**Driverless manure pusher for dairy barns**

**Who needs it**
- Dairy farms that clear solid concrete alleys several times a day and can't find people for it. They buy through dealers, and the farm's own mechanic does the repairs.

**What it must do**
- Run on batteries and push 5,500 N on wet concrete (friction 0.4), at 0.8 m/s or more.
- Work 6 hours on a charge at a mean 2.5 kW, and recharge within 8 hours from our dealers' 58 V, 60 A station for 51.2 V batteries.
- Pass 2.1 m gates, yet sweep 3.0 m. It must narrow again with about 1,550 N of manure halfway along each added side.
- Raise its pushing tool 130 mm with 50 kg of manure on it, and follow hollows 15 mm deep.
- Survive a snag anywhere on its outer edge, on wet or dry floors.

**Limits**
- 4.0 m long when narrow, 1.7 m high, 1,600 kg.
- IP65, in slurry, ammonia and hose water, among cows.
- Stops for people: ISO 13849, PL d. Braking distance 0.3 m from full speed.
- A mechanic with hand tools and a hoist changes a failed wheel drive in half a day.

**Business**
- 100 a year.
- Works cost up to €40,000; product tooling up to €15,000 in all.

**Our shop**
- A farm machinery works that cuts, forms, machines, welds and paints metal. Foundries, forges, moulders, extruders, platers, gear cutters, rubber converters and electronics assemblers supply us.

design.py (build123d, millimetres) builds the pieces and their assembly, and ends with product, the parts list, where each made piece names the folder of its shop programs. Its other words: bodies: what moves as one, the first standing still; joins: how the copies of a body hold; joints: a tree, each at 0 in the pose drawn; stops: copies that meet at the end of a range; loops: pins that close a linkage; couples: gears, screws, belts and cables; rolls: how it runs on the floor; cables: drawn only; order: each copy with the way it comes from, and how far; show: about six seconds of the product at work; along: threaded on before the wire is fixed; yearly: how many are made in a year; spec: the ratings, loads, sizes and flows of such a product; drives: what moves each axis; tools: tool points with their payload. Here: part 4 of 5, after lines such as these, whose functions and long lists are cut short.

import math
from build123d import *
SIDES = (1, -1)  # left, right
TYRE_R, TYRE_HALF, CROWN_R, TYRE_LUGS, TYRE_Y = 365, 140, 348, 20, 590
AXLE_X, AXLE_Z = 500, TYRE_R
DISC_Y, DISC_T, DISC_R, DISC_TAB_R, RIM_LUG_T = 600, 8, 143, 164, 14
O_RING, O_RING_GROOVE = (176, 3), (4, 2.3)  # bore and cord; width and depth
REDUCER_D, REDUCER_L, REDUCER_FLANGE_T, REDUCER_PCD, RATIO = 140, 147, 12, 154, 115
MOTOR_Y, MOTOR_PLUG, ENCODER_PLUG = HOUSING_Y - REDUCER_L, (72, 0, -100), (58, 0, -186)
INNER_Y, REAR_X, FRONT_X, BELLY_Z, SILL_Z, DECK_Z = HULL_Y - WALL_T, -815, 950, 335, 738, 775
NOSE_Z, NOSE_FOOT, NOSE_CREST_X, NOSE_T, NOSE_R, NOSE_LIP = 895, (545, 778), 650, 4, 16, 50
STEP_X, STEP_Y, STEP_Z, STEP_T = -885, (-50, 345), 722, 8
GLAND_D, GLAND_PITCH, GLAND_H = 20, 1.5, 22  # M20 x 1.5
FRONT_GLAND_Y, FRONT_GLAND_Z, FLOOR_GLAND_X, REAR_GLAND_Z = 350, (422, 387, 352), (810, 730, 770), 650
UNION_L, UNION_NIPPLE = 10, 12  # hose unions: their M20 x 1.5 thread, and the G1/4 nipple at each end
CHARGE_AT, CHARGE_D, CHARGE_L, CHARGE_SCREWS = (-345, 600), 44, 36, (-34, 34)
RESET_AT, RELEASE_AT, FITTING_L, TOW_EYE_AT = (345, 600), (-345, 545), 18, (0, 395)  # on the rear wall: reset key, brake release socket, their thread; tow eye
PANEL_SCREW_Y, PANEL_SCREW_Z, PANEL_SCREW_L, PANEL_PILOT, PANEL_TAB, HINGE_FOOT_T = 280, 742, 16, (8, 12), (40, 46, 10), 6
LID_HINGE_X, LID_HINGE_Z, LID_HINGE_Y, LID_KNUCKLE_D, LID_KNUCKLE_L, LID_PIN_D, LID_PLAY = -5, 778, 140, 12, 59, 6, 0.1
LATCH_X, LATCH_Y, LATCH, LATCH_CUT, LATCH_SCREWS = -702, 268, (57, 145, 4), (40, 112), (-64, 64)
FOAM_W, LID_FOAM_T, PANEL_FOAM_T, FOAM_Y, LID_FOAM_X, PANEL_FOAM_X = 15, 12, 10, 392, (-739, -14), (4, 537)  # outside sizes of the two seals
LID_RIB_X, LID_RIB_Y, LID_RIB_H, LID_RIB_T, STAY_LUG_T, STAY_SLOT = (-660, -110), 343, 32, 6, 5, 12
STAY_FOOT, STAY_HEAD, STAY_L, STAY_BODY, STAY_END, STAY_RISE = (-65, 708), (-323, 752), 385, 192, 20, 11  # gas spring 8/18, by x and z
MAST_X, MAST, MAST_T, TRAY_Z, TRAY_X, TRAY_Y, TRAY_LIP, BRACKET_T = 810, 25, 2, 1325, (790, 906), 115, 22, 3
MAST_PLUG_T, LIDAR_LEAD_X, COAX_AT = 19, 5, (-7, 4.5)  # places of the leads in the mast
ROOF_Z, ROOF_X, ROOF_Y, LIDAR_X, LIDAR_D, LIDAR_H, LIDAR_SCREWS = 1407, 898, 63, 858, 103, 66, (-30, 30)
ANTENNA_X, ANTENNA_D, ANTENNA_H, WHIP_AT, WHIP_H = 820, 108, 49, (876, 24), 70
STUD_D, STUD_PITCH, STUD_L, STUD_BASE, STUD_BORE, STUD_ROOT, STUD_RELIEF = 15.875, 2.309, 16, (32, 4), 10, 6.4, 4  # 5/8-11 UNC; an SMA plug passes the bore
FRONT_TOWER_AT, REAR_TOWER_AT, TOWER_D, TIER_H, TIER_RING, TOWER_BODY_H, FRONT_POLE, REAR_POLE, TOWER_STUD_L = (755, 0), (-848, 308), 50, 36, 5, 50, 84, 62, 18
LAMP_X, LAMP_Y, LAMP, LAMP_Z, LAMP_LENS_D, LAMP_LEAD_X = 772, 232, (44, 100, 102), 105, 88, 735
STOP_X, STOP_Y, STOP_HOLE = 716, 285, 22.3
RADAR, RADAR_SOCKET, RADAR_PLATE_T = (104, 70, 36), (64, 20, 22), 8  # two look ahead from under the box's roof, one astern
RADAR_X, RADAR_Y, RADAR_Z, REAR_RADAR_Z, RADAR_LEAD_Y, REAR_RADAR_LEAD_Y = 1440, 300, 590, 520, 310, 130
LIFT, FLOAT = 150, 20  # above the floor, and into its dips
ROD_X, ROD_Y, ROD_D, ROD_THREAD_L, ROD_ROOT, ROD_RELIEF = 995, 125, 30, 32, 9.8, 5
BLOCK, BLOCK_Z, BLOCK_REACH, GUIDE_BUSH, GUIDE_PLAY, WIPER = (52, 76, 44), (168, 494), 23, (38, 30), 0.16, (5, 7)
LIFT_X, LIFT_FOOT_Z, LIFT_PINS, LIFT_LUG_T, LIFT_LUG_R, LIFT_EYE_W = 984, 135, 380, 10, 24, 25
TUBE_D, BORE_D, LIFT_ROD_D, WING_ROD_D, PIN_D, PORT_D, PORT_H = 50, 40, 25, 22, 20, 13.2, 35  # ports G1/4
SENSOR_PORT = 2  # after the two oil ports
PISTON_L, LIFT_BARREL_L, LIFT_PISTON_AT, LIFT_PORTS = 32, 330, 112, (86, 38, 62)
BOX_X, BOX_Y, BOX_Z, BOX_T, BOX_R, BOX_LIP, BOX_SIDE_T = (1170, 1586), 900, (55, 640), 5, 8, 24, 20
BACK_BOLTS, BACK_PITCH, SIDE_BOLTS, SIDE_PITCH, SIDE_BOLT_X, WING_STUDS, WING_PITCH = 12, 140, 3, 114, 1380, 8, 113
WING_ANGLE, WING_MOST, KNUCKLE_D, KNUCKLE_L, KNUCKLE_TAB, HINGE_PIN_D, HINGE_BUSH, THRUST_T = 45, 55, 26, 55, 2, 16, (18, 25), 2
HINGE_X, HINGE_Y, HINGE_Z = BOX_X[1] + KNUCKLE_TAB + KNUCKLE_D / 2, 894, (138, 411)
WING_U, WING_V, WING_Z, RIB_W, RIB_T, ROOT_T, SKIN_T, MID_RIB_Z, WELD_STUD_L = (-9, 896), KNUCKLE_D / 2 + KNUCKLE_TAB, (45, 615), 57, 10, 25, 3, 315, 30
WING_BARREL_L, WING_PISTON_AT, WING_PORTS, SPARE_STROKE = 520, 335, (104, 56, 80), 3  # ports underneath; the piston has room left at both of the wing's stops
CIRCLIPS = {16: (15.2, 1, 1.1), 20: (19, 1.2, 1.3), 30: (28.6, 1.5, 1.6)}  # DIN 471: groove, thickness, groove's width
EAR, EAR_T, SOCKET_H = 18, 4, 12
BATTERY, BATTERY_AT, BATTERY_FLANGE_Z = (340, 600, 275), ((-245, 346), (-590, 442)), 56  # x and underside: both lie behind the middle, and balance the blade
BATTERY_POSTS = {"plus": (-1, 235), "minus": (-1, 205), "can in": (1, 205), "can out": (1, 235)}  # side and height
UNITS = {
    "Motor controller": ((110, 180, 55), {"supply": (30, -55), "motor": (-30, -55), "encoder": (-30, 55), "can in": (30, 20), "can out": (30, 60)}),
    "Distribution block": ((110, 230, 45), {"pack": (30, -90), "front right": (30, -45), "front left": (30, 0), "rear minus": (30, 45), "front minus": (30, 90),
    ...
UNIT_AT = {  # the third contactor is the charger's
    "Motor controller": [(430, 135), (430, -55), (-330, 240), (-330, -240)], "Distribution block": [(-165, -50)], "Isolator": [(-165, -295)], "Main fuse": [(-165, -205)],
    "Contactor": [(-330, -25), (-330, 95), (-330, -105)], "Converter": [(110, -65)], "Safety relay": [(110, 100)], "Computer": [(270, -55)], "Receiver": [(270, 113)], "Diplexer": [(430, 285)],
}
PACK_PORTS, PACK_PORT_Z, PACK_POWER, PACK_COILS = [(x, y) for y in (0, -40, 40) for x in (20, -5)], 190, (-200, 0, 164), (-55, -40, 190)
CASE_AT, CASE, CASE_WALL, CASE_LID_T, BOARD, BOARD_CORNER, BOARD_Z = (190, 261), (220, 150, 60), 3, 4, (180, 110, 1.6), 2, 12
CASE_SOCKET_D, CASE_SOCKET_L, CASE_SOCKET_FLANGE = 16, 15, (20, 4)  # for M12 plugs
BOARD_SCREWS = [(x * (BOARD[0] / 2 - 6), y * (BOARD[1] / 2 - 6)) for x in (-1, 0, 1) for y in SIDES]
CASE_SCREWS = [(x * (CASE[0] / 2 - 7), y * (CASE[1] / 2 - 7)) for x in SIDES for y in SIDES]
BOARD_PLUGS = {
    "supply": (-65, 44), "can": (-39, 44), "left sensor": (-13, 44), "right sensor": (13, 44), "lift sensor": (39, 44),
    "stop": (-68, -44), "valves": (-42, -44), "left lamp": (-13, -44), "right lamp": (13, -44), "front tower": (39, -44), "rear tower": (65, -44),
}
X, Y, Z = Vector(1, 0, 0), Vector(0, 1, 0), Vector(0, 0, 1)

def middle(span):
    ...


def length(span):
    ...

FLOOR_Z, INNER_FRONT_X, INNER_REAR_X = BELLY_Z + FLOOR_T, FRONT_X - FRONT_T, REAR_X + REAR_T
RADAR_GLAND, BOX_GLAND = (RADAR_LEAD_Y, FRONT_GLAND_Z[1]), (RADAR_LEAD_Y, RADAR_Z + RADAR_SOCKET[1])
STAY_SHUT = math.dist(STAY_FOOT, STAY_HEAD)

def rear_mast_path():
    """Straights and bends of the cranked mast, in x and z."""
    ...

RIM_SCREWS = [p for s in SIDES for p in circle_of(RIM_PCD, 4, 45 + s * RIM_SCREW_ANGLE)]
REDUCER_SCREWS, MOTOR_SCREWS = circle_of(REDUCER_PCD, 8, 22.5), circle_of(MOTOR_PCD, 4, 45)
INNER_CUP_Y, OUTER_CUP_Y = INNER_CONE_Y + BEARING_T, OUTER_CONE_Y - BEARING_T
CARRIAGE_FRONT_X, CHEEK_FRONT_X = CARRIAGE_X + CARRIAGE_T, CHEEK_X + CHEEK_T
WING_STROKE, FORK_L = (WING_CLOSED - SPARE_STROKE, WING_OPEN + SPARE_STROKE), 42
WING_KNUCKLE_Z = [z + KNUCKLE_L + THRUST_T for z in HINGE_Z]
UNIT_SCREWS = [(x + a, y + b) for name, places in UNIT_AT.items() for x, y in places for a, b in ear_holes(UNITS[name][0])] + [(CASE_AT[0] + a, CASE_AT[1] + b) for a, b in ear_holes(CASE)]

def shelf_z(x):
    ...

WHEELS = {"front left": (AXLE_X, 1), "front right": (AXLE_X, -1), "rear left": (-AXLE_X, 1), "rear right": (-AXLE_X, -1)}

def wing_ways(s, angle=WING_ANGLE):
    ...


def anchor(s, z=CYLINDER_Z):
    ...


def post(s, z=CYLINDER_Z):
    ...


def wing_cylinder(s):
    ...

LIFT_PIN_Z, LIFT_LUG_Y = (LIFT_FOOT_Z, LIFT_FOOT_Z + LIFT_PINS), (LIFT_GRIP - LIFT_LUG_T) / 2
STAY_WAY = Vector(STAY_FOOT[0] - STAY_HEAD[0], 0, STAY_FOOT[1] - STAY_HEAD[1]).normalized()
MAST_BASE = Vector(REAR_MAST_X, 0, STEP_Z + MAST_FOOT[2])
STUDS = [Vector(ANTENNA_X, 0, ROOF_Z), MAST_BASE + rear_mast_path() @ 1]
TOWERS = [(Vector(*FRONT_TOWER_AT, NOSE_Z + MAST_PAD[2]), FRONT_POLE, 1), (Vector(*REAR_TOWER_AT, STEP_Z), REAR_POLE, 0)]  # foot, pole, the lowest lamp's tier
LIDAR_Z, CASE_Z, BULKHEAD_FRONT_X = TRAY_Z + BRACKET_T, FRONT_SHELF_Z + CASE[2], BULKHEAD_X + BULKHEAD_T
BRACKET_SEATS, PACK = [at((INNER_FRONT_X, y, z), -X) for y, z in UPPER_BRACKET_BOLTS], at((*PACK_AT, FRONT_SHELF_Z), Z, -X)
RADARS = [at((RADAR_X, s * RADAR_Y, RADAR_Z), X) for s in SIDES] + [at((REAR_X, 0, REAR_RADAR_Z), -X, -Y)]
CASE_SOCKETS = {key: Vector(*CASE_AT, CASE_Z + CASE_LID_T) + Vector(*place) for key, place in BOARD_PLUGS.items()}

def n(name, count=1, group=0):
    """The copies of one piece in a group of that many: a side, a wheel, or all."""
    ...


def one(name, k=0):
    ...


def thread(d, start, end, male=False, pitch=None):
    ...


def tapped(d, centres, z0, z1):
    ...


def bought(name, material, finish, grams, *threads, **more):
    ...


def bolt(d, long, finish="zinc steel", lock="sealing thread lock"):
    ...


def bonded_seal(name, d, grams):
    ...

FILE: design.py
def foam(thickness, grams):
    return bought(f"self-adhesive closed-cell EPDM foam strip {FOAM_W} x {thickness}, laid as a frame with glued corners", "foam", "black foam", grams)


def clip(d):
    groove, thick, wide = CIRCLIPS[d]
    return bought(f"shaft circlip DIN 471 {d} x {thick}, groove {groove} x {wide}, stainless", "stainless spring steel", "stainless steel", round(d * d / 300, 1))


WHEEL = "lugged pneumatic tyre 29 x 12.5-15 on a drop-centre steel rim with four bare-faced lugs, 900 kg"
BEARING = "taper roller bearing 30212, 60 x 110 x 23.75"
REDUCER = f"three-stage planetary reducer {RATIO}:1, hollow output splined JIS D 2001 50 x 18 x 2.5, 1000 N m"
MOTOR = "brushless servo motor 48 V 1.5 kW 3000 rpm, 4.8 N m, 9.6 N m peak, with 8 N m spring brake and absolute encoder, IP65"
LIFT_RAM = f"hydraulic cylinder {BORE_D}/{LIFT_ROD_D} x {LIFT + FLOAT} with position sensor, bushed eyes for 20 mm pins, 350 bar"
WING_RAM = f"hydraulic cylinder {BORE_D}/{WING_ROD_D}, {WING_STROKE[0]:.0f} closed, stroke set to {length(WING_STROKE):.0f} by stop tubes, with position sensor, bushed eye for a 20 mm pin and fork for a 30 mm pin, 350 bar"
TOWER = "LED signal tower 50 mm, 24 V 4 W, IP65, with stacking tiers and foot gasket"
LAMP_NAME = "LED work lamp 24 V 18 W, six lenses, on a pedestal with gasket, IP67"
STOP = "emergency stop button 22 mm, 48 mm head, twist release, 2 NC, with gasket, IP66"
ANTENNA = "RTK satellite antenna, 5/8-11 UNC mount, with a fixed lead through the mount and an SMA plug"
LIDAR = "16-line lidar 24 V 8 W, with a fixed Ethernet lead underneath and an M12 plug, IP67"
LATCH_NAME = "recessed quarter-turn compression latch with gasket and adjustable pawl, IP65"
GAS_SPRING = "gas strut with end stop and ball studs, 400 N, 385 long, 150 stroke"
ENCLOSURE = "die-cast enclosure 220 x 150 x 64 with gasket, IP66"
CASE_SOCKET = "M12 panel socket, coded for its lead, M16 x 1.5, with O-ring, nut and a plugged pigtail, IP67"
BOUGHT = {
    "Tyre": bought(WHEEL, "rubber", "#2b2a22 rubber", 24000),
    "Rim": bought(WHEEL, "steel", "#6e6f62 paint", 13500, *tapped(10, RIM_SCREWS, DISC_Y - TYRE_Y, DISC_Y - TYRE_Y - RIM_LUG_T)),
    "Bearing cup": bought(BEARING, "bearing steel 100Cr6", "ground steel", 290),
    "Bearing cone": bought(BEARING, "bearing steel 100Cr6", "ground steel", 590),
    "Hub seal": bought("mud-proof wheel hub shaft seal 90 x 110 x 12, sprung lip and two dirt lips, nbr", "rubber", "black rubber", 83),
    "Housing ring": {"bought": f"ORING {O_RING[0]}x{O_RING[1]}"},
    "Hub key": bought("parallel key DIN 6885 A 16 x 10 x 70", "steel", "steel", 84),
    "Reducer case": bought(REDUCER, "steel", "dark grey paint", 9500, *tapped(8, MOTOR_SCREWS, -REDUCER_L, 18 - REDUCER_L)),
    "Reducer output": bought(REDUCER, "steel", "steel", 5000),
    "Reducer input": bought(REDUCER, "steel", "steel", 1200),
    "Motor stator": bought(MOTOR, "aluminium, electrical steel and copper", "black paint", 4600),
    "Motor rotor": bought(MOTOR, "steel and magnets", "steel", 2300),
    "Motor brake": bought(MOTOR, "steel", "zinc steel", 1900),
    "Motor encoder": bought(MOTOR, "aluminium", "red paint", 300),
    "Lift barrel": bought(LIFT_RAM, "steel", "black paint", 3000),
    "Lift rod": bought(LIFT_RAM, "steel, hard chromed", "chrome", 1500),
    "Wing barrel": bought(WING_RAM, "steel", "#1c1b16 paint", 4100),
    "Wing rod": bought(WING_RAM, "steel, hard chromed", "chrome", 1600),
    "Rod fork": bought(WING_RAM, "steel", "#1c1b16 paint", 700),
    "Guide bush": bought("filament-wound plain bush 30 x 38 x 30, PTFE fibre lining, 140 MPa", "glass fibre and epoxy composite", "black plastic", 25),
    "Rod wiper": bought("press-in rod wiper 30 x 38 x 5/7, polyurethane", "polyurethane rubber", "black rubber", 3),
    "Hinge bush": bought("fibre-reinforced polymer plain bush 16 x 18 x 25, for dirt and water, 120 MPa", "glass fibre and polymer composite", "black plastic", 2),
    "Thrust washer": bought("bronze thrust washer 16 x 26 x 2", "bronze", "bronze", 6),
    "Cylinder circlip": clip(PIN_D), "Rod circlip": clip(ROD_D), "Hinge circlip": clip(HINGE_PIN_D),
    "Lid pin": bought("grooved pin ISO 8745 6 x 80, half length, stainless", "stainless steel", "stainless steel", 18),
    "Keep pin": bought("spring pin ISO 8752 6 x 40, stainless", "stainless steel", "stainless steel", 6),
    "Latch": bought(LATCH_NAME, "zinc", "black paint", 260),
    "Latch pawl": bought(LATCH_NAME, "stainless steel", "stainless steel", 110),
    "Gas spring tube": bought(GAS_SPRING, "steel", "black paint", 122),
    "Gas spring rod": bought(GAS_SPRING, "steel", "chrome", 88),
    "Gas spring stud": bought(GAS_SPRING, "steel", "zinc steel", 9, thread(6, (0, 0, 0), (0, 0, -12.5), True)),
    "Lid seal": foam(LID_FOAM_T, 80), "Panel seal": foam(PANEL_FOAM_T, 60),
    **bonded_seal("Bracket seal", 12, 1),
    "Edge trim": bought("rubber edge trim for 4 mm sheet, cut to length", "rubber", "black rubber", 23, flexible=True),
    "Mast plug": bought("slit cable grommet 21 x 21 x 19, three holes", "rubber", "black rubber", 9, flexible=True),
    "Cable bush": bought("slit collared cable bush 6 x 10 x 25", "rubber", "black rubber", 2, flexible=True),
    "Hose union": bought("hydraulic bulkhead union G1/4, screwed in by M20 x 1.5, with O-ring, 400 bar", "steel", "zinc steel", 75, thread(GLAND_D, (0, 0, 0), (0, 0, -UNION_L), True, GLAND_PITCH)),
    "Reflector": bought("self-adhesive red reflector 90 x 40", "acrylic", "red plastic", 20),
    "Antenna": bought(ANTENNA, "aluminium", "black paint", 260, thread(STUD_D, (0, 0, 0), (0, 0, STUD_L + 1), pitch=STUD_PITCH)),
    "Radome": bought(ANTENNA, "ASA", "#d8d8d2 plastic", 90),
    "Whip aerial": bought("whip aerial for 433 MHz and 4G, M8 stud, with a fixed lead and an SMB plug", "brass", "black plastic", 20, thread(8, (0, 0, 0), (0, 0, -11), True)),
    "Lidar": bought(LIDAR, "aluminium", "aluminium", 760, *tapped(5, [(0, y) for y in LIDAR_SCREWS], 0, 10)),
    "Lidar window": bought(LIDAR, "PC", "#0c3a14 plastic", 60),
    "Front tower": bought(TOWER, "PC", "#d8d8d2 plastic", 300, thread(16, (0, 0, 0), (0, 0, -TOWER_STUD_L), True, 1.5)),
    "Rear tower": bought(TOWER, "PC", "#d8d8d2 plastic", 250, thread(16, (0, 0, 0), (0, 0, -TOWER_STUD_L), True, 1.5)),
    "Buzzer tier": bought(TOWER, "PC", "#77785f plastic", 20),
    "Green tier": bought(TOWER, "PC", "#0d4a1a plastic", 20),
    "Amber tier": bought(TOWER, "PC", "#d9a900 plastic", 20),
    "Red tier": bought(TOWER, "PC", "#b3140f plastic", 20),
    "Tower nut": bought("hex lock nut M16x1.5, 22 across flats, 5 high", "brass", "nickel", 9, thread(16, (0, 0, 0), (0, 0, 5), pitch=1.5)),
    "Lamp foot": bought(LAMP_NAME, "aluminium", "aluminium", 280, thread(10, (0, 0, 0), (0, 0, -16), True)),
    "Lamp housing": bought(LAMP_NAME, "aluminium", "black paint", 420),
    "Lamp optic": bought(LAMP_NAME, "PC", "white plastic", 15),
    "Grommet": bought("push-in sealing grommet, 10 mm hole, 6 mm cable, 4 mm panel", "rubber", "black rubber", 1, flexible=True),
    "Stop button body": bought(STOP, "pa6", "grey plastic", 42, thread(22, (0, 0, 0), (0, 0, -20), True, 1.5)),
    "Stop button head": bought(STOP, "pa6", "#d0402e plastic", 16),
    "Stop button nut": bought("hex lock nut M22x1.5, 27 across flats, 6 high", "pa6", "grey plastic", 4, thread(22, (0, 0, 0), (0, 0, 6), pitch=1.5)),
    "Gland": bought("cable gland M20 x 1.5 for 5 to 11 mm, with O-ring, IP68", "pa6", "black plastic", 12, thread(GLAND_D, (0, 0, 0), (0, 0, -8), True, GLAND_PITCH)),
    "Charge socket": bought("touch-safe charging socket 58 V 60 A with pilot contacts, plug switch (2 NC), gasket and screw cap, IP67", "pa6", "black plastic", 260),
    "Reset switch": bought("sealed key switch M20 x 1.5, spring return, 1 NO, with O-ring, IP67", "brass", "nickel", 120, thread(GLAND_D, (0, 0, 0), (0, 0, -FITTING_L), True, GLAND_PITCH)),
    "Release socket": bought("two-pole socket 24 V 4 A, M20 x 1.5, with O-ring and screw cap, IP67", "brass", "nickel", 70, thread(GLAND_D, (0, 0, 0), (0, 0, -FITTING_L), True, GLAND_PITCH)),
    "Tow eye": bought("eye bolt DIN580 M24, 1800 kg, steel C15E, zinc-plated, with sealing thread lock", "forged steel C15E", "zinc steel", 809, thread(24, (0, 0, 0), (0, 0, -36), True)),
    "Safety radar": bought("safety radar sensor for people, 60 GHz, 24 V 3 W, PL d, two outputs, field 100 degrees by 4 m, IP67", "PBT", "black plastic", 380),
    "Battery": bought("lithium iron phosphate battery 51.2 V 200 Ah with fuse, management, protection and thermistors, IP67", "steel case", "#33414f paint", 100000),
    "Motor controller": bought("servo motor controller 48 V 40 A, 80 A peak, CAN, brake output with release input, IP65", "aluminium", "aluminium", 1600),
    "Distribution block": bought("two-pole distribution block 58 V 250 A with five 80 A branch fuses, IP65", "PBT", "black plastic", 1500),
    "Isolator": bought("battery isolator switch 58 V 300 A, IP65", "pa6", "red plastic", 400),
    "Main fuse": bought("covered fuse holder 80 V with 250 A main, 63 A charging and 15 A auxiliary fuses, IP65", "PBT", "black plastic", 250),
    "Contactor": bought("DC contactor 250 A with precharge and mirror contact, 24 V coil, IP67", "PBT", "black plastic", 600),
    "Converter": bought("DC-DC converter 48 V to 24 V 15 A, fused, IP67", "aluminium", "aluminium", 1100),
    "Safety relay": bought("configurable two-channel safety relay 24 V with radio stop receiver, monitored reset, 8 A contacts and delayed outputs, IP65", "PC", "yellow plastic", 700),
    "Computer": bought("fanless navigation computer 24 V 40 W, Ethernet, CAN, IP67", "aluminium", "dark grey paint", 1900),
    "Receiver": bought("dual-antenna RTK receiver with inertial unit and radio modem, 24 V 6 W, IP67", "aluminium", "blue paint", 600),
    "Diplexer": bought("aerial diplexer, 433 MHz and 4G, IP67", "aluminium", "aluminium", 180),
    "Power pack": bought("hydraulic power pack 48 V 2 kW, 250 bar, 3.2 l/min, 4 l tank, three 24 V solenoid valve sections with flow, holding and float valves, shock valves (cap sides 200 bar, rod sides 300) "
                         "and a 0.5 l accumulator", "steel and aluminium", "dark grey paint", 27000),
    "Board case": bought(ENCLOSURE, "aluminium", "light grey paint", 950, *tapped(3, BOARD_SCREWS, BOARD_Z, BOARD_Z - 9), *tapped(4, CASE_SCREWS, CASE[2], CASE[2] - 12)),
    "Board case lid": bought(ENCLOSURE + ", its lid", "aluminium", "light grey paint", 340),
    "Case socket": bought(CASE_SOCKET, "brass", "nickel", 21, thread(CASE_SOCKET_D, (0, 0, 0), (0, 0, -CASE_SOCKET_L), True, 1.5)),
    "Case socket nut": bought(CASE_SOCKET + ", its nut", "brass", "nickel", 2.8, thread(CASE_SOCKET_D, (0, 0, 0), (0, 0, 3), pitch=1.5)),
    **{name: bolt(6, 12) for name in ("Socket bolt", "Shelf bolt", "Pack bolt", "Roof bolt", "Radar bolt")},
    "Unit bolt": bolt(6, 12, lock="nylon patch to DIN 267-28"),  # goes in dry, since it passes the ears of plastic cases
    "Panel bolt": bought(f"hex flange bolt M10 x {PANEL_SCREW_L} with pointed pilot, class 8.8, zinc coated", "steel, class 8.8", "zinc steel", 27, thread(10, (0, 0, -1), (0, 0, -PANEL_SCREW_L), True)),
    "Flap bolt": bolt(6, 16), "Mast bolt": bolt(8, 16), "Battery bolt": bolt(8, 16), "Shoe bolt": bolt(10, 25), "Bracket bolt": bolt(12, 30), "Housing bolt": bolt(12, 40),
    "Back strip bolt": bolt(10, 25, "blackened steel"), "Strip bolt": bolt(10, 30, "blackened steel"),
    **{name: bought(f"weld stud M10 x {WELD_STUD_L}, ISO 13918 PS, unplated", "steel, class 4.8", "steel", 16, thread(10, (0, 0, -3), (0, 0, -WELD_STUD_L), True)) for name in ("Wing stud", "Guard stud")},
    **{name: bought("serrated hex flange nut M10, class 8, DIN 6923", "steel, class 8", "blackened steel", 12, thread(10, (0, 0, 0), (0, 0, 10))) for name in ("Wing strip nut", "Guard nut")},
    # The socket screws, and the plain nuts, are set with thread lock.
    **{name: {"bought": f"ISO4762 {size}", "finish": "blackened steel"} for name, size in (("Cap screw", "M10x35"), ("Wheel screw", "M10x25"), ("Rim screw", "M10x20"))},
    **{name: {"bought": f"ISO4762 {size}"} for name, size in (("Reducer screw", "M8x25"), ("Motor screw", "M8x25"), ("Lidar screw", "M5x10"), ("Case screw", "M4x12"), ("Board screw", "M3x8"))},
    "Latch screw": {"bought": "ISO7380 M4x12", "finish": "blackened steel"}, "Latch nut": {"bought": "ISO10511 M4"},
    "Upper hitch bolt": {"bought": "ISO4017 M24x80"}, "Lower hitch bolt": {"bought": "ISO4017 M24x70"},
    "Hitch nut": {"bought": "ISO4032 M24"}, "Rod nut": {"bought": "ISO4032 M24"}, "Lamp nut": {"bought": "ISO4032 M10"},
    "Stay nut": {"bought": "ISO7040 M6"}, "Whip nut": {"bought": "ISO4035 M8"},
    "Hitch washer": {"bought": "ISO7089 M24"}, "Rod washer": {"bought": "ISO7089 M24"},
}


def put(names, way=Z, travel=100, **more):
    names = [names] if isinstance(names, str) else names
    return {"put": names, **more} if "path" in more else {"put": names, "from": list(way), "travel": travel, **more}


def under_nose(first_move, back):
    """Out of its seat, back from under the nose, and up through the open deck."""
    return [list(first_move), [-back, 0, 0], [0, 0, 400]]


def group(name, *steps):
    return {"group": name, "steps": list(steps)}


def first(*names):
    return {"put": list(names)}


def welds(piece, *others):
    return [[piece, other, "weld"] for other in others]


# Welds are MIG fillets; the aluminium mudguards and the stainless knuckles are TIG welded, the studs by drawn arc. The hull's outside seams are welded tight.
# So are the guard pegs, and both edges of each drive pad; a plug centres the pad meanwhile, and its inner seam lies back from the wall's hole.
JOINS = [
    *[j for k in range(2) for j in welds(one("Side wall", k), "Floor-1", "Front wall-1", "Rear wall-1", "Bulkhead-1", "Nose-1", "Rear sill-1", "Front sill-1", one("Latch keeper", k), one("Rail", k),
                                         one("Drive pad", k), one("Drive pad", k + 2), *n("Ledge", 2, k), *n("Battery pad", 2, k), *n("Guard peg", 4, k), *n("Guard stud", 3, k))],
    *welds("Floor-1", "Front wall-1", "Rear wall-1", "Bulkhead-1", *n("Gusset", 2)), *welds("Front wall-1", "Nose-1", *n("Gusset", 2), *n("Lift lug", 2)),
    *[j for bar in (*n("Seat bar", 2), "Rear seat bar-1") for j in welds(bar, *n("Rail", 2))], *welds("Seat bar-1", "Bulkhead-1", "Stay lug-1", *n("Hinge foot", 2)), *welds("Bulkhead-1", "Stay lug-1"),
    *welds("Front sill-1", "Seat bar-2", "Nose-1"), *welds("Rear sill-1", "Rear seat bar-1", "Rear wall-1"), *[j for k in range(2) for j in welds(one("Hinge foot", k), one("Hull knuckle", k))],
    *welds("Rear step-1", "Rear wall-1"), *welds("Mast pad-1", "Nose-1"), *welds("Front mast-1", "Nose-1", "Mast pad-1", "Sensor tray-1"),
    *welds("Sensor roof-1", "Roof foot-1", "Antenna stud-1"), *welds("Rear mast-1", "Mast foot-1", "Antenna stud-2"),
    *welds("Deck panel-1", *n("Panel tab", 2)), *welds("Lid-1", *n("Lid knuckle", 2), *n("Lid rib", 2), "Lid cross rib-1"), ["Lid seal-1", "Lid-1", "glue"], ["Panel seal-1", "Deck panel-1", "glue"],
    *welds("Carriage plate-1", *n("Cheek web", 4), *n("Hitch plate", 2), *n("Hitch lug", 2, 2), *n("Lift lug", 2, 1), *n("Guide block", 4)),
    *welds("Box shell-1", *n("Inner side skin", 2), "Box shelf-1", "Edge bar-1", *n("Hitch lug", 4), *n("Stop rib", 2), *n("Radar plate", 2)), *welds("Back rib-1", "Box shell-1", *n("Hitch lug", 2, 1)),
    *[[piece, one("Guide block", k), "press"] for k in range(4) for piece in (one("Guide bush", k), one("Rod wiper", k), one("Rod wiper", k + 4))],
    *[[bush, knuckle, "press"] for bush, knuckle in zip(n("Hinge bush", 12), 2 * [c for k in range(2) for c in (*n("Box knuckle", 2, k), one("Top knuckle", k))])],
    *[[bush, seat, "press"] for bush, seat in zip(n("Cable bush", 3), (*n("Antenna stud", 2), "Mast foot-1"))], ["Mast plug-1", "Front mast-1", "press"],
    *[[clip, pin, "snap"] for clip, pin in zip(n("Cylinder circlip", 4) + n("Rod circlip", 2) + n("Hinge circlip", 4),
                                               n("Anchor pin", 2) + n("Lift pin", 2) + n("Guide rod", 2) + [one(p, k) for k in range(2) for p in ("Lower hinge pin", "Upper hinge pin")])],
    # A retaining compound keeps each pin from turning in its lugs; a drift frees it.
    *[[one(pin, k), seat, "glue"] for k in range(2) for pin, seat in (("Lift pin", one("Lift lug", 2 * k)), ("Anchor pin", one("Anchor lug", 2 * k + 1)),
                                                                     ("Lower hinge pin", one("Wing knuckle", 2 * k)), ("Upper hinge pin", one("Wing knuckle", 2 * k + 1)))],
]
BODIES = {"frame": ["Floor-1"], "lid": ["Lid-1", "Lid seal-1", *n("Lid knuckle", 2), *n("Latch", 2), *n("Latch screw", 4), *n("Latch nut", 4), *n("Lid rib", 2), "Lid cross rib-1", "Gas spring stud-1"],
          "lift barrel": ["Lift barrel-1"], "lift rod": ["Lift rod-1"], "stay tube": ["Gas spring tube-1"], "stay rod": ["Gas spring rod-1"], "blade": [
    "Carriage plate-1", *n("Cheek", 2), *n("Cheek web", 4), *n("Carriage rib", 2), *n("Anchor lug", 4), *n("Lift lug", 2, 1), *n("Guide block", 4), *n("Guide bush", 4), *n("Rod wiper", 8), *n("Hitch plate", 2), *n("Hitch lug", 6),
    "Tie bar-1", *n("Hitch washer", 4), *n("Upper hitch bolt", 2), *n("Lower hitch bolt", 2), *n("Hitch nut", 4), "Lift pin-2", "Cylinder circlip-4", "Box shell-1", "Box shelf-1", "Back rib-1", "Edge bar-1",
    *n("Side frame", 2), *n("Outer side skin", 2), *n("Inner side skin", 2), *n("Box knuckle", 4), *n("Top knuckle", 2), *n("Hinge bush", 12),
    *n("Wear shoe", 2), *n("Shoe bolt", 4), "Back strip-1", "Back clamp-1", *n("Side strip", 2), *n("Side clamp", 2), *n("Back strip bolt", BACK_BOLTS), *n("Strip bolt", 2 * SIDE_BOLTS),
    *n("Anchor pin", 2), *n("Cylinder circlip", 2), *n("Stop rib", 2), *n("Radar plate", 2), *n("Safety radar", 2), *n("Radar bolt", 4), "Gland-8"]}
STAY_ARMS = [math.dist(p, (LID_HINGE_X, LID_HINGE_Z)) for p in (STAY_FOOT, STAY_HEAD)]
LID_ANGLES = [math.degrees(math.acos((math.hypot(*STAY_ARMS) ** 2 - span**2) / (2 * math.prod(STAY_ARMS)))) for span in (STAY_SHUT, STAY_L)]
STAY_BALLS = [[x, LID_RIB_Y - STAY_RISE, z] for x, z in (STAY_FOOT, STAY_HEAD)]
JOINTS = [
    {"name": "lift", "type": "slide", "on": "frame", "moves": "blade", "at": [ROD_X, 0, middle(BLOCK_Z)], "axis": [0, 0, 1], "range": [-FLOAT, LIFT]},
    {"name": "lift foot", "type": "hinge", "on": "frame", "moves": "lift barrel", "at": [LIFT_X, 0, LIFT_PIN_Z[0]], "axis": [0, 1, 0]},
    {"name": "lift stroke", "type": "slide", "on": "lift barrel", "moves": "lift rod", "at": [LIFT_X, 0, LIFT_PIN_Z[0]], "axis": [0, 0, 1]},
    {"name": "lid", "type": "hinge", "on": "frame", "moves": "lid", "at": [LID_HINGE_X, 0, LID_HINGE_Z], "axis": [0, 1, 0], "range": [0, round(length(LID_ANGLES), 1)], "after": {"left latch": 90, "right latch": 90}},
    {"name": "stay", "type": "hinge", "on": "frame", "moves": "stay rod", "at": STAY_BALLS[0], "axis": [0, 1, 0]},  # the strut has a ball at each end, and swings in one plane
    {"name": "stay stroke", "type": "slide", "on": "stay rod", "moves": "stay tube", "at": STAY_BALLS[0], "axis": list(-STAY_WAY)},
]
# In float the accumulator keeps 8 bar under the lift's piston: it carries a third of the blade, and the skids the rest.
DRIVES = [{"joint": "lift", "by": ["Lift barrel-1", "Lift rod-1"], "rated": 15000, "peak": 25000, "speed": 40, "brake": True}]
COUPLES, STOPS, LOOPS = [], [], [{"between": ["stay tube", "lid"], "at": STAY_BALLS[1], "axis": [0, 1, 0]}, {"between": ["lift rod", "blade"], "at": [LIFT_X, 0, LIFT_PIN_Z[1]], "axis": [0, 1, 0]}]

ORDER = [group(
    "hull", first("Floor-1"), put("Bulkhead-1"), put("Stay lug-1", -X),
    *[step for k, s in enumerate(SIDES) for step in (
        group(f"side {k + 1}", first(one("Side wall", k)), put([one("Drive pad", k), one("Drive pad", k + 2)], Y * -s), put([*n("Ledge", 2, k), *n("Battery pad", 2, k), one("Latch keeper", k)], Y * -s),
              put(n("Guard peg", 4, k) + n("Guard stud", 3, k), Y * s, 30)), put(f"@side {k + 1}", Y * s, 120))],
    put("Rear wall-1", -X), put("Front wall-1", X), put(n("Gusset", 2), -Z, 220), put(n("Lift lug", 2), X), put(n("Rail", 2)), put([*n("Seat bar", 2), "Rear seat bar-1"]),
    put("Rear sill-1"), put("Front sill-1"), put(n("Hinge foot", 2)), put(n("Hull knuckle", 2)), put("Rear step-1", -X),
    group("nose", first("Nose-1"), put("Mast pad-1"), put("Front mast-1")), put("@nose", Z, 150), put("Sensor tray-1"))]
ORDER += [first("@hull")]

for k, (name, (x, s)) in enumerate(WHEELS.items()):
    out, cups, cones = Y * s, (one("Bearing cup", k), one("Bearing cup", k + 4)), (one("Bearing cone", k), one("Bearing cone", k + 4))
    BODIES[f"{name} wheel"] = [*cones, *[one(p, k) for p in ("Axle shaft", "Hub key", "Bearing spacer", "Wheel hub", "Cap gasket", "Hub cap", "Reducer output", "Tyre", "Rim", "Wheel disc", "Disc ring")],
                               *n("Cap screw", 3, k), *n("Rim screw", 8, k), *n("Wheel screw", 8, k)]
    BODIES[f"{name} rotor"] = [one("Motor rotor", k), one("Reducer input", k)]
    JOINTS += [{"name": f"{name} {part}", "type": "hinge", "on": "frame", "moves": f"{name} {part}", "at": [x, s * y, AXLE_Z], "axis": [0, 1, 0]} for part, y in (("wheel", OUTER_CUP_Y), ("rotor", MOTOR_Y))]
    COUPLES += [{"follows": f"{name} rotor", "drive": f"{name} wheel", "ratio": RATIO, "between": [one("Reducer input", k), one("Reducer output", k)], "unit": True}]
    DRIVES += [{"joint": f"{name} wheel", "by": [one("Motor stator", k), one("Motor rotor", k)], "rated": 495, "peak": 950, "speed": 156, "brake": True}]
    JOINS += [*welds(one("Wheel disc", k), one("Disc ring", k)), *[[p, one("Hub housing", k), "press"] for p in (*cups, one("Hub seal", k))], *[[p, one("Axle shaft", k), "press"] for p in (cones[0], one("Wheel hub", k))]]
    ORDER += [
        group(f"{name} drive",
              group(f"{name} axle", first(one("Axle shaft", k)), put([cups[0], cones[0]], out, 220), put(one("Bearing spacer", k), out, 200)),
              first(one("Hub housing", k)), put(f"@{name} axle", -out, 240), put([cups[1], cones[1]], out, 130), put(one("Hub seal", k), out), put(one("Hub key", k), path=[[0, 0, 8], list(out * 100)]),
              put(one("Wheel hub", k), out), put(one("Cap gasket", k), out), put(one("Hub cap", k), out), put(n("Cap screw", 3, k), out, 40),
              put([one(p, k) for p in ("Reducer case", "Reducer output", "Reducer input")], -out), put(n("Reducer screw", 8, k), -out, 170),
              put([one(p, k) for p in ("Motor stator", "Motor rotor", "Motor brake", "Motor encoder")], -out), put(n("Motor screw", 4, k), -out, 220), put(one("Housing ring", k), -out, 400)),
        put(f"@{name} drive", out, 400), put(n("Housing bolt", 8, k), out, 50),
        group(f"{name} wheel", group(f"{name} disc", first(one("Wheel disc", k)), put(one("Disc ring", k), out)), first(one("Tyre", k), one("Rim", k)), put(f"@{name} disc", out, 150), put(n("Rim screw", 8, k), out, 30)),
        put(f"@{name} wheel", out, 200), put(n("Wheel screw", 8, k), out, 40)]

for k, (side, s) in enumerate(zip(("left", "right"), SIDES)):
    rear_lip = f"{side.capitalize()} rear lip-1"
    JOINS += [*welds(one("Front arch", k), one("Front lip", k), one("Front guard flange", k)), *welds(one("Rear arch", k), rear_lip, one("Rear guard flange", k), one("Pod", k), one("Flap bar", k)),
              *welds(one("Pod", k), *n("Pod cheek", 2, k)), [one("Reflector", k), one("Pod", k), "glue"]]
    ORDER += [
        group(f"{side} front mudguard", first(one("Front arch", k)), put(one("Front lip", k), Y * s), put(one("Front guard flange", k), Y * -s)), put(f"@{side} front mudguard", Z, 550),
        group(f"{side} rear mudguard", first(one("Rear arch", k)), put(rear_lip, Y * s), put(one("Rear guard flange", k), Y * -s), put(one("Flap bar", k), X),
              group(f"{side} pod", first(one("Pod", k)), put(n("Pod cheek", 2, k), X - Z)), put(f"@{side} pod", Z - X), put(one("Reflector", k), -X),
              put(one("Mud flap", k), X), put(one("Flap strip", k), X), put(n("Flap bolt", 3, k), X, 30)),
        put(f"@{side} rear mudguard", Z, 550), put(n("Guard nut", 3, k), Y * s, 360)]

FROM_INSIDE = under_nose(Z * -165, 480)
ORDER += [
    put([*n("Gland", 2), "Gland-7", *n("Hose union", 2), "Hose union-4", "Hose union-5"], X, 30), put(["Gland-3", "Hose union-3", "Hose union-6"], -Z, 30), put(n("Gland", 3, 1), -X, 30),

    put(n("Edge trim", 2), X, 20), put(["Charge socket-1", "Reset switch-1", "Release socket-1", "Tow eye-1", "Safety radar-3"], -X), put(n("Socket bolt", 2) + n("Radar bolt", 2, 2), -X, 30),
    *[put([one("Stop button body", k), one("Stop button head", k)]) for k in range(2)], put(n("Stop button nut", 2), path=FROM_INSIDE), put(n("Grommet", 2)),
    *[put([one(p, k) for p in ("Lamp foot", "Lamp housing", "Lamp optic")]) for k in range(2)], put(n("Lamp nut", 2), path=FROM_INSIDE),
    put(["Front tower-1", "Buzzer tier-1", "Green tier-1", "Amber tier-1", "Red tier-1"], Z, 40), put("Tower nut-1", path=FROM_INSIDE),
    put("Mast plug-1", Z, 40), put(["Lidar-1", "Lidar window-1"]), put(n("Lidar screw", 2), -Z, 20),
    group("roof", first("Sensor roof-1"), put("Roof foot-1", -X), put("Antenna stud-1"), put("Whip aerial-1"), put("Whip nut-1", -Z), put("Cable bush-1", Z, 40), put(["Antenna-1", "Radome-1"])),
    put("@roof"), put(n("Roof bolt", 2), -Z, 20),

    put(["Lift barrel-1", "Lift rod-1"], X), put("Lift pin-1", -Y, 60), put("Cylinder circlip-3", Y, 20),
    group("lift",
          group("carriage", first("Carriage plate-1"), put(n("Cheek web", 4), -X), put(n("Lift lug", 2, 1) + n("Guide block", 4), -X), put(n("Carriage rib", 2), -X), put(n("Hitch lug", 2, 2), X),
                put(n("Hitch plate", 2)), put(n("Cheek", 2), -X), put(["Anchor lug-1", "Anchor lug-3"]), put(["Anchor lug-2", "Anchor lug-4"])),
          first("@carriage"), put(n("Guide bush", 4), Z, 60), put(n("Rod wiper", 4), Z, 30), put(n("Rod wiper", 4, 1), -Z, 30),
          *[step for k in range(2) for step in (group(f"guide {k + 1}", first(one("Guide post", k)), put([one("Guide foot", k), one("Guide bracket", k)], -X)), put(f"@guide {k + 1}", X, 200))],
          put(n("Guide rod", 2), Z, 700), put(n("Rod washer", 2)), put(n("Rod nut", 2)), put(n("Rod circlip", 2), -Z, 20)),
    # The lower bolts are tightened with the carriage down and the upper ones with it up, so that its bushes space the rods.
    put("@lift", X, 200), put(n("Bracket bolt", 4), -X, 40), put(n("Bracket seal ring", 4) + n("Bracket seal lip", 4), path=under_nose(X * -40, 500)), put(n("Bracket bolt", 4, 1), path=under_nose(X * -40, 500)),
    put("Lift pin-2", path=[[0, -56, 0], [0, 0, 400]]), put("Cylinder circlip-4", path=[[0, 15, 0], [0, 0, 400]]),
    group("box", first("Box shell-1"), put("Edge bar-1", X), put("Box shelf-1", X, 300), put(n("Stop rib", 2) + n("Radar plate", 2), -Z),
          *[put(one(p, k), Y * s) for k, s in enumerate(SIDES) for p in ("Inner side skin", "Side frame", "Outer side skin")],
          put("Back rib-1", -X), put(n("Hitch lug", 4), -X), put(n("Box knuckle", 4) + n("Top knuckle", 2), X), put(n("Hinge bush", 6), -Z, 30), put(n("Hinge bush", 6, 1), Z, 30),
          put(n("Wear shoe", 2), -X), put(n("Shoe bolt", 4), -X, 40), put(n("Side strip", 2), -Z, 120), put("Back strip-1", -Z, 120), put(n("Side clamp", 2), -Z, 120), put("Back clamp-1", -Z, 120),
          put("Gland-8", -X, 30), put(n("Safety radar", 2), path=[[10, 0, 0], [0, 0, -30], [200, 0, 0]]), put(n("Radar bolt", 4), X, 200),
          put(n("Back strip bolt", BACK_BOLTS), X, 40), *[put(n("Strip bolt", SIDE_BOLTS, k), Y * -s, 40) for k, s in enumerate(SIDES)]),
    put("@box", X, 200), put(n("Hitch washer", 4), Z, 20), put(n("Upper hitch bolt", 2) + n("Lower hitch bolt", 2), Z, 90), put("Tie bar-1", -Z, 60),
    put(n("Hitch nut", 4), -Z, 40), put(n("Thrust washer", 4), X, 40)]

for k, (side, s) in enumerate(zip(("left", "right"), SIDES)):
    along, inward = wing_ways(s)
    frame = [one(p, k) for p in ("Wing top bar", "Wing bottom bar", "Wing root bar", "Stop arm")] + n("Wing upright", 2, k) + n("Wing rib", 2, k)
    BODIES[f"{side} wing"] = [*frame, *[one(p, k) for p in ("Wing skin", "Wing back", "Wing strip", "Wing clamp", "Post collar", "Post pin", "Keep pin", "Lower hinge pin", "Upper hinge pin")],
                              *n("Wing knuckle", 2, k), *n("Hinge circlip", 2, k), *n("Thrust washer", 2, k), *n("Wing stud", WING_STUDS, k), *n("Wing strip nut", WING_STUDS, k)]
    BODIES[f"{side} barrel"], BODIES[f"{side} rod"], BODIES[f"{side} latch"] = [one("Wing barrel", k)], [one("Wing rod", k), one("Rod fork", k)], [one("Latch pawl", k)]
    JOINTS += [
        {"name": f"{side} wing", "type": "hinge", "on": "blade", "moves": f"{side} wing", "at": [HINGE_X, s * HINGE_Y, WING_KNUCKLE_Z[1]], "axis": [0, 0, s], "range": [-WING_ANGLE, WING_MOST - WING_ANGLE]},
        {"name": f"{side} anchor", "type": "hinge", "on": "blade", "moves": f"{side} barrel", "at": list(anchor(s)), "axis": [0, 0, s]},
        {"name": f"{side} stroke", "type": "slide", "on": f"{side} barrel", "moves": f"{side} rod", "at": list(anchor(s)), "axis": list((post(s) - anchor(s)).normalized())},
        {"name": f"{side} latch", "type": "hinge", "on": "lid", "moves": f"{side} latch", "at": [LATCH_X, s * LATCH_Y, DECK_Z], "axis": [0, 0, -s], "holds_by": [one("Latch pawl", k), one("Latch", k)]}]
    LOOPS += [{"between": [f"{side} rod", f"{side} wing"], "at": list(post(s)), "axis": [0, 0, 1]}]
    STOPS += [{"joint": f"{side} wing", "at": angle - WING_ANGLE, "between": [one("Stop arm", k), one(other, k)]} for angle, other in ((0, "Inner side skin"), (WING_MOST, "Stop rib"))]
    DRIVES += [{"joint": f"{side} wing", "by": [one("Wing barrel", k), one("Wing rod", k)], "rated": 840, "peak": 875, "speed": 12, "brake": True}]
    JOINS += [
        *[[stud, one("Wing skin", k), "weld"] for stud in n("Wing stud", WING_STUDS, k)],
        *welds(one("Wing back", k), *frame[:4], n("Wing upright", 2, k)[1]),
        *welds(one("Wing skin", k), *frame), *welds(one("Wing root bar", k), one("Wing bottom bar", k), one("Stop arm", k), *n("Wing knuckle", 2, k)),
        *welds(one("Wing top bar", k), one("Stop arm", k), one("Post collar", k)), *[[one("Keep pin", k), one(seat, k), "press"] for seat in ("Post collar", "Post pin")],
        *[j for upright in n("Wing upright", 2, k) for j in welds(upright, one("Wing top bar", k), one("Wing bottom bar", k), n("Wing rib", 2, k)[1])], *welds(n("Wing rib", 2, k)[0], one("Wing root bar", k), n("Wing upright", 2, k)[0]),
        *welds(one("Inner side skin", k), "Box shelf-1", "Edge bar-1"), *welds(one("Side frame", k), one("Inner side skin", k), one("Outer side skin", k), *n("Box knuckle", 2, k), one("Top knuckle", k)),
        *welds(one("Cheek", k), *n("Cheek web", 2, k), *n("Anchor lug", 2, k)), *welds(one("Hitch plate", k), one("Cheek", k), *n("Cheek web", 2, k)),
        *welds(one("Carriage rib", k), "Carriage plate-1", n("Guide block", 2, k)[1], n("Cheek web", 2, k)[0]),
        *welds(one("Guide post", k), one("Guide foot", k), one("Guide bracket", k)), [one("Lid pin", k), one("Hull knuckle", k), "press"]]
    ORDER += [
        group(f"{side} wing", first(one("Wing skin", k)), *[put(p, -inward) for p in (one("Wing bottom bar", k), one("Wing root bar", k), n("Wing upright", 2, k), n("Wing rib", 2, k), one("Stop arm", k), one("Wing top bar", k), one("Wing back", k), n("Wing knuckle", 2, k))],
              put(one("Post collar", k)), put(n("Wing stud", WING_STUDS, k), inward, 40),
              put(one("Wing strip", k), inward), put(one("Wing clamp", k), inward), put(n("Wing strip nut", WING_STUDS, k), inward, 40)),
        put(f"@{side} wing", along, 450), put(one("Lower hinge pin", k), Z, 125), put(one("Upper hinge pin", k), Z, 220), put(n("Hinge circlip", 2, k), -Z, 20),
        put([one(p, k) for p in ("Wing barrel", "Wing rod", "Rod fork")], Y * s, 120), put(one("Anchor pin", k)), put(one("Cylinder circlip", k), -Z, 20),
        put(one("Post pin", k), Z, 170), put(one("Keep pin", k), inward, 60)]


def on_each_shelf(names, points, front):
    return [name for name, p in zip(names, points) if (p[0] > 0) == front]


def shelf_units(front):
    return [c for name, places in UNIT_AT.items() for c in on_each_shelf(n(name, len(places)), places, front)]


ORDER += [
    group("front shelf", first("Front shelf-1"), put(shelf_units(True) + ["Power pack-1", "Board case-1"]), put(on_each_shelf(n("Unit bolt", len(UNIT_SCREWS)), UNIT_SCREWS, True) + n("Pack bolt", 4), Z, 20),
          put("Vehicle board-1"), put(n("Board screw", len(BOARD_SCREWS))),
          group("case lid", first("Board case lid-1"), put(n("Case socket", len(BOARD_PLUGS)), Z, 30), put(n("Case socket nut", len(BOARD_PLUGS)), -Z, 30)), put("@case lid"), put(n("Case screw", 4))),
    put("@front shelf", Z, 400), put(n("Shelf bolt", 4, 1), Z, 350),
    put("Battery-2", path=[[0, 0, 3], [85, 0, 0], [0, 0, 400]]), put("Battery-1", Z, 500), put(n("Battery bolt", 8), Z, 400),
    group("rear shelf", first("Rear shelf-1"), put(shelf_units(False)), put(on_each_shelf(n("Unit bolt", len(UNIT_SCREWS)), UNIT_SCREWS, False), Z, 20)),
    put("@rear shelf", Z, 200), put(n("Shelf bolt", 4), Z, 170),
    group("deck panel", first("Deck panel-1"), put(n("Panel tab", 2), -Z), put("Panel seal-1", -Z)),
    put("@deck panel", path=[[-30, 0, 0], [0, 0, 100]], turn={"at": [NOSE_FOOT[0], 0, SILL_Z], "axis": [0, 1, 0], "angle": 5}), put(n("Panel bolt", 2), path=[[-80, 0, 0], [0, 0, 100]]),
    group("lid", first("Lid-1"), put(n("Lid knuckle", 2)), put([*n("Lid rib", 2), "Lid cross rib-1"], -Z), put("Lid seal-1", -Z), *[put([one("Latch", k), one("Latch pawl", k)]) for k in range(2)], put(n("Latch screw", 4), Z, 20), put(n("Latch nut", 4), -Z, 20),
          put(["Gas spring tube-1", "Gas spring rod-1", *n("Gas spring stud", 2)], path=[[0, -20, 0], [0, 0, -100]]), put("Stay nut-1", Y, 20)),
    put("@lid", Z, 120),  # with both pawls turned open
    *[put(one("Lid pin", k), Y * s, 110) for k, s in enumerate(SIDES)],
    put(["Rear tower-1", "Green tier-2", "Amber tier-2", "Red tier-2"], Z, 40), put("Tower nut-2", -Z, 20),
    group("rear mast", first("Mast foot-1"), put("Rear mast-1"), put("Antenna stud-2"), put("Cable bush-2"), put("Cable bush-3", -Z), put(["Antenna-2", "Radome-2"])),
    put("@rear mast", path=[[0, 0, 5], [-100, 0, 0]]), put(n("Mast bolt", 2), Z, 20)]

# ---------------------------------------------------------------- cables and hoses
# Each ends in a plug or a swivel nut; a lead that passes a gland or a grommet gets a screw-terminal plug once it is laid. They are tied into looms; plugs and ties are left off

BEND, FERRULE = 3.2, 60  # radius of a bend, in diameters; the stiff length of a hose's end or a radar's plug
MAIN, BRANCH, PHASES = (13, "orange rubber"), (14, "orange rubber"), (12, "orange rubber")  # 50 mm2; 2 x 10 mm2; 4 x 6 mm2, screened
LEAD, MULTICORE, CAN, ETHERNET, COAX, HOSE = (6, "black rubber"), (8, "grey rubber"), (6, "purple rubber"), (6, "green rubber"), (2.5, "black rubber"), (10, "black rubber")  # hoses: thermoplastic, 5 mm bore, 350 bar
CHARGE = (8, "orange rubber")  # 16 mm2
OUTER_LANE, REAR_GAP_X, RISER_X, TURN_IN_X, TRUNK_X = 380, -775, -440, -235, (-20, 40)  # beside and behind the batteries, beside the rear one's front end, and over the front one; both sides of the bulkhead
LOW_LANE_Z, UNDER_NOSE_Z, OVER_LIDAR_Z, LOOP_Z = 520, 800, LIDAR_Z + LIDAR_H + 4, 250


def route(d, corners, body="frame"):
    """Points and directions along straight runs, with a bend at each corner."""
    points = [Vector(c) for c in corners]
    ways = [(b - a).normalized() for a, b in zip(points, points[1:])]
    through = [(points[0], ways[0])]
    for point, before, after in zip(points[1:], ways, ways[1:]):
        lead = BEND * d * math.tan(math.radians(before.get_angle(after)) / 2)
        through += [(point - before * lead, before), (point + after * lead, after)] * (lead > 0.01)
    return [[body, [round(v, 2) for v in p], [round(v, 4) for v in way]] for p, way in (*through, (points[-1], ways[-1]))]


def cable(kind, *corners, body="frame", end=()):
    return {"d": kind[0], "finish": kind[1], "through": route(kind[0], corners, body) + list(end)}


def over(start, end, z, *via):
    """Up or down to the height z, across by the points via, and on to the end."""
    start = Vector(start)
    return [start, (start.X, start.Y, z), *onto(end, z, *via)]


def onto(end, z, *via):
    """At the height z by the points via, and down to the end."""
    end = Vector(end)
    return [*[(x, y, z) for x, y in via], (end.X, end.Y, z), end]


def window(y):
    """Forward through the bulkhead."""
    return [(x, y) for x in TRUNK_X]


def socket(name, key, k=0):
    (x, y), (size, sockets) = UNIT_AT[name][k], UNITS[name]
    return Vector(x + sockets[key][0], y + sockets[key][1], shelf_z(x) + size[2] + SOCKET_H - 6)


def controller(k, key):
    return socket("Motor controller", key, k)


def contactor(k, key):
    return socket("Contactor", key, k)


def block(key):
    return socket("Distribution block", key)


def relay(key):
    return socket("Safety relay", key)


def board(key):
    return CASE_SOCKETS[key] + Z * CASE_SOCKET_FLANGE[1]


def on_pack(point):
    return (PACK * Pos(point)).position


def on_radar(k, end):
    return (RADARS[k] * Pos(end * RADAR_SOCKET[0], *RADAR_SOCKET[1:])).position


def from_battery(k, key, *via):
    """Out of a battery's side into the lane along the wall, and on by the points via."""
    (x, base), (s, high) = BATTERY_AT[k], BATTERY_POSTS[key]
    return [(a, b, base + high) for a, b in ((x, s * (BATTERY[1] / 2 + SOCKET_H)), (x, s * OUTER_LANE), *via)]


def battery_lead(k, key, end, z, *via):
    *low, foot = from_battery(k, key, *via)
    return [*low, *over(foot, end, z)]


def motor_lead(k, plug, key, turn_x, lane, z):
    """Level out of a motor, and up to its controller: round the front shelf's end, or beside the rear battery."""
    x, s = list(WHEELS.values())[k]
    way, y, end = x / AXLE_X, s * (MOTOR_Y + plug[2]), controller(k, key)
    start, corner = (x + way * plug[0], y, AXLE_Z), (way * turn_x, y, AXLE_Z)
    if x > 0:
        return [start, *over(corner, end, z, (end.X + 100, end.Y + lane))]
    return [start, corner, (-turn_x, s * lane, AXLE_Z), (-turn_x, s * lane, LOW_LANE_Z), *over((RISER_X, s * lane, LOW_LANE_Z), end, z)]


def wing_lines(k, port, source, z):
    """To a wing's cylinder: through the front wall, then in a hanging loop that is longer than the lift needs. A hose is two, one on each end of its union."""
    s, wall_z, step = SIDES[k], FRONT_GLAND_Z[port], 14 * port
    y, end = s * FRONT_GLAND_Y, (wing_cylinder(s) * Pos(WING_PORTS[port], 0, 10 - PORT_H)).position
    out, low, nipple = BOX_X[0] - 45 - step, LOOP_Z + step, FRONT_X - UNION_L - UNION_NIPPLE
    inside, loop = over(source, (nipple - FERRULE - BEND * HOSE[0] - step, y, wall_z), z), [(out, y, wall_z), (out, y, low), (end.X, end.Y, low), (end.X, end.Y, low + 40)]
    on_barrel = [[f"{('left', 'right')[k]} barrel", list(end), [0, 0, 1]]]
    if port == SENSOR_PORT:
        return [cable(LEAD, *inside, *loop, end=on_barrel)]
    return [cable(HOSE, *inside, (nipple, y, wall_z)), cable(HOSE, (FRONT_X + GLAND_H, y, wall_z), *loop, end=on_barrel)]


def lift_lines(port, source, z):
    """Down through the floor, and straight through the apron's window to the cylinder."""
    x, low = FLOOR_GLAND_X[port], LIFT_FOOT_Z + LIFT_PORTS[port]
    inside = over(source, (x, 0, BELLY_Z + UNION_L + UNION_NIPPLE), z)
    outside = [(x, 0, BELLY_Z - GLAND_H), (x, 0, low), (LIFT_X + 10 - PORT_H, 0, low)]
    return [cable(LEAD, *inside[:-1], *outside[1:])] if port == SENSOR_PORT else [cable(HOSE, *inside), cable(HOSE, *outside)]


def front_radar_lead(z):
    """Through the front wall, in a hanging loop to the box's back, and along under its roof."""
    (y, wall_z), (_, box_z), end, down, up = RADAR_GLAND, BOX_GLAND, on_radar(0, 1), CARRIAGE_FRONT_X + 30, BOX_X[0] - 50
    side = end.Y + FERRULE
    in_box = [(up, y, box_z - 40), (up, y, box_z), (BOX_X[0] + 50, y, box_z), (end.X - 100, side, box_z), (end.X, side, box_z), end]
    return cable(LEAD, *over(relay("front radar"), (INNER_FRONT_X - 50, y, wall_z), z), (down, y, wall_z), (down, y, LOOP_Z), (up, y, LOOP_Z), (up, y, LOOP_Z + 40), end=route(LEAD[0], in_box, "blade"))


def from_charge_socket(aside, up, x):
    """Forward along the right wall as far as x."""
    y, z = CHARGE_AT[0] + aside, CHARGE_AT[1] + up
    return (REAR_X + CHARGE_L, y, z), (x, y, z)


def charge_lead(aside, up, x, end, z, *via):
    start, foot = from_charge_socket(aside, up, x)
    return [start, *over(foot, end, z, *via)]


def from_nose(start, end, z, y):
    """Down from the nose's roof, and back under the deck."""
    start = Vector(start)
    return [start, (start.X, start.Y, UNDER_NOSE_Z), *onto(end, z, (NOSE_FOOT[0] + 60, y))]


def lamp_lead(s, key, z, y):
    side, out = s * LAMP_Y, LAMP_LEAD_X - 22
    loop = [(LAMP_X - LAMP[0] / 2, side, NOSE_Z + LAMP_Z - 12), (out, side, NOSE_Z + LAMP_Z - 12), (out, side, NOSE_Z + 45)]
    return [*loop, *from_nose((LAMP_LEAD_X, side, NOSE_Z + 18), board(key), z, y)]


def stop_lead(s, key, z, y):
    return from_nose((STOP_X, s * STOP_Y, NOSE_Z - 48), relay(key), z, y)


def down_the_mast(s, end, z, y):
    """From above the lidar, behind it into the front mast."""
    return from_nose((MAST_X + COAX_AT[0], s * COAX_AT[1], OVER_LIDAR_Z), end, z, y)


def left_lane(lane, end, z, y):
    """Along the left wall, and through the bulkhead to the front bay."""
    return onto(end, z, (REAR_GAP_X + 75, lane), (TURN_IN_X, lane), *window(y))


def through_rear_wall(y, high, lane):
    """From a drip loop into a gland, and behind the rear battery to the left wall."""
    return [(STEP_X, y, REAR_GLAND_Z), (REAR_GAP_X, y, REAR_GLAND_Z), (REAR_GAP_X, lane, high)]


def under_step(start):
    return [start, (start.X, start.Y, STEP_Z - 30), (STEP_X, start.Y, REAR_GLAND_Z + 36)]


def down_rear_mast():
    mast = [MAST_BASE + edge @ t for edge in rear_mast_path().edges().filter_by(GeomType.LINE).sort_by(Axis.Z) for t in (0, 1)]
    return [antenna_lead(1), *mast[-2:0:-1], *under_step(MAST_BASE)]


def antenna_lead(k):
    return STUDS[k] + Z * (STUD_BASE[1] + STUD_L + 1)


def from_rear_radar():
    start = on_radar(2, -1)
    return [start, (start.X, REAR_RADAR_LEAD_Y, start.Z), (STEP_X, REAR_RADAR_LEAD_Y, start.Z + 30)]


def hydraulic(k):
    return on_pack((*PACK_PORTS[k], PACK_PORT_Z - 12))


# Supply: two batteries in parallel, 51.2 V 400 Ah, 400 A peak -> isolator -> 250 A main fuse.
# Traction rail, 51.2 V, 190 A rated, 335 A peak: main fuse -> two contactors in series -> distribution block, with an 80 A fuse for each motor controller and the power pack.
# Charging, 58 V 60 A: socket -> third contactor -> 63 A fuse -> isolator -> batteries. The charger closes that contactor over the pilot contacts, so the bare socket is dead. All minus leads meet in the block.
# 24 V rail, 15 A: isolator -> 15 A fuse -> converter -> computer (40 W; it feeds lidar and receiver over their Ethernet leads), safety relay (it feeds the radars), vehicle board (8 A).
# Each wheel motor, 35 A rated, 70 A peak: its own controller, 40 A, 80 A peak, by a 4 x 6 mm2 lead; its encoder and its spring brake by a multicore lead from that controller.
# Power pack: motor from the distribution block; its seven 24 V coils (six valves, motor relay) from the vehicle board by one multicore lead; two hoses to each cylinder.
# Vehicle board: inputs from the three cylinder sensors, outputs to both lamps and both signal towers, CAN to the computer. The coils' 24 V leave it, pass two contacts of the safety relay, and come back.
# Stop: both buttons, the radio stop, the radars that look the way it drives, and the charging socket's plug switch -> safety relay. It cuts the valve coils at once, so the cylinders hold, and the
# controllers brake at 0.25 g; 0.5 s later it drops both contactors, and the brakes close. It starts again only on the reset key, and only if both contactors' mirror contacts have closed.
# CAN: computer -> front right -> front left controller -> front -> rear battery -> rear left -> rear right controller.
# Towing: 24 V on the release socket reach each controller's release input over the CAN leads' second pair, and open the four brakes.
# Aerials: both antennas -> receiver; whip -> diplexer -> the receiver's modem and the safety relay's radio stop.
CABLES = [
    cable(MAIN, *battery_lead(0, "plus", socket("Isolator", "front"), 730, (-45, -OUTER_LANE))),
    cable(MAIN, *battery_lead(0, "minus", block("front minus"), 730, (-40, -OUTER_LANE), (-40, 40))),
    cable(MAIN, *from_battery(1, "plus", (-340, -OUTER_LANE)), *onto(socket("Isolator", "rear"), 730, (-260, -OUTER_LANE))),
    cable(MAIN, *battery_lead(1, "minus", block("rear minus"), 732, (-70, -OUTER_LANE), (-50, -5))),
    cable(MAIN, *over(socket("Isolator", "out"), socket("Main fuse", "in"), 750)),
    cable(MAIN, *over(socket("Main fuse", "out"), contactor(0, "in"), 762)),
    cable(MAIN, *over(contactor(0, "out"), contactor(1, "in"), 760)),
    cable(MAIN, *over(contactor(1, "out"), block("plus"), 762)),
    cable(BRANCH, *over(block("pack"), on_pack(PACK_POWER), 732, (400, -140))),
    cable(BRANCH, *over(block("front left"), controller(0, "supply"), 732, (TRUNK_X[1], -50))),
    cable(BRANCH, *over(block("front right"), controller(1, "supply"), 732)),
    cable(BRANCH, *over(block("rear left"), controller(2, "supply"), 742)),
    cable(BRANCH, *over(block("rear right"), controller(3, "supply"), 742)),
    cable(CHARGE, *charge_lead(-5, -9, -620, contactor(2, "in"), 735)),
    cable(CHARGE, *over(contactor(2, "out"), socket("Main fuse", "charge"), 724)),
    cable(CHARGE, *charge_lead(5, -9, -660, block("charge"), 745, (-370, -70))),
    cable(LEAD, *charge_lead(14, 6, -680, contactor(2, "coil"), 735)),
    cable(LEAD, *charge_lead(-14, 6, -670, relay("plug switch"), 687, (-100, -359), *window(-180))),
    *[cable(PHASES, *motor_lead(k, MOTOR_PLUG, "motor", 680, -30, 600)) for k in (0, 1)],
    *[cable(MULTICORE, *motor_lead(k, ENCODER_PLUG, "encoder", 650, -15, 585)) for k in (0, 1)],
    *[cable(PHASES, *motor_lead(k, MOTOR_PLUG, "motor", 730, 335, 750)) for k in (2, 3)],
    *[cable(MULTICORE, *motor_lead(k, ENCODER_PLUG, "encoder", 750, 315, 735)) for k in (2, 3)],

    cable(LEAD, *over(socket("Main fuse", "converter"), socket("Converter", "plus"), 705, *window(-200))),
    cable(LEAD, *over(block("converter"), socket("Converter", "minus"), 705, *window(70))),
    cable(LEAD, *over(socket("Converter", "relay"), relay("supply"), 580)),
    cable(LEAD, *over(socket("Converter", "computer"), socket("Computer", "supply"), 580)),
    cable(MULTICORE, *over(socket("Converter", "board"), board("supply"), 600)),
    cable(MULTICORE, *over(board("stop"), relay("board"), 590)),
    cable(LEAD, *stop_lead(1, "left stop", 650, 280)),
    cable(LEAD, *stop_lead(-1, "right stop", 650, -200)),
    cable(LEAD, *over(contactor(0, "coil"), relay("first coil"), 718, (-230, 90), *window(90))),
    cable(LEAD, *over(contactor(1, "coil"), relay("second coil"), 718)),
    cable(LEAD, (REAR_X + FITTING_L, *RESET_AT), (REAR_GAP_X, *RESET_AT), *left_lane(RESET_AT[0], relay("reset"), 665, 148)),
    cable(LEAD, *from_rear_radar(), *through_rear_wall(REAR_RADAR_LEAD_Y, 690, 365), *left_lane(365, relay("rear radar"), 700, 165)),
    front_radar_lead(674),
    cable(LEAD, on_radar(0, -1), on_radar(1, 1), body="blade"),
    cable(CAN, *over(socket("Computer", "can"), controller(1, "can in"), 575)),
    cable(CAN, *over(controller(1, "can out"), controller(0, "can in"), 575, (495, 80))),
    cable(CAN, *from_battery(0, "can in", (-50, OUTER_LANE), (-50, 205)), *onto(controller(0, "can out"), 668, (-50, 205))),
    cable(CAN, *from_battery(0, "can out", (RISER_X, OUTER_LANE)), *from_battery(1, "can in", (RISER_X, OUTER_LANE))[::-1]),
    cable(CAN, *battery_lead(1, "can out", controller(2, "can in"), 720, (-400, OUTER_LANE))),
    cable(CAN, *over(controller(2, "can out"), controller(3, "can in"), 712, (-262, 260), (-262, -180))),
    cable(CAN, (REAR_X + FITTING_L, *RELEASE_AT), *over((-500, *RELEASE_AT), controller(3, "can out"), 725)),
    cable(CAN, *over(socket("Computer", "board"), board("can"), 590, (164, 200))),
    cable(ETHERNET, *over(socket("Computer", "receiver"), socket("Receiver", "computer"), 580)),
    cable(ETHERNET, *from_nose((MAST_X + LIDAR_LEAD_X, 0, LIDAR_Z), socket("Computer", "lidar"), 700, 0)),
    cable(COAX, antenna_lead(0), (ANTENNA_X, 0, OVER_LIDAR_Z), *down_the_mast(-1, socket("Receiver", "front antenna"), 700, 30)),
    cable(COAX, (WHIP_AT[0] - 4, WHIP_AT[1] - 1, OVER_LIDAR_Z), *down_the_mast(1, socket("Diplexer", "whip"), 700, 120)),
    cable(COAX, *over(socket("Diplexer", "modem"), socket("Receiver", "whip"), 540)),
    cable(COAX, *over(socket("Diplexer", "stop"), relay("aerial"), 555)),
    cable(LEAD, *down_rear_mast(), *through_rear_wall(0, 710, 385), *left_lane(385, socket("Receiver", "rear antenna"), 710, 180)),
    cable(LEAD, *from_nose(TOWERS[0][0] + Z * (FRONT_POLE + 20), board("front tower"), 645, 120)),
    cable(LEAD, *under_step(TOWERS[1][0] + Z * (REAR_POLE + 20)), *through_rear_wall(REAR_TOWER_AT[1], 660, 355), *left_lane(355, board("rear tower"), 688, 195)),
    cable(LEAD, *lamp_lead(1, "left lamp", 680, 250)),
    cable(LEAD, *lamp_lead(-1, "right lamp", 680, -100)),
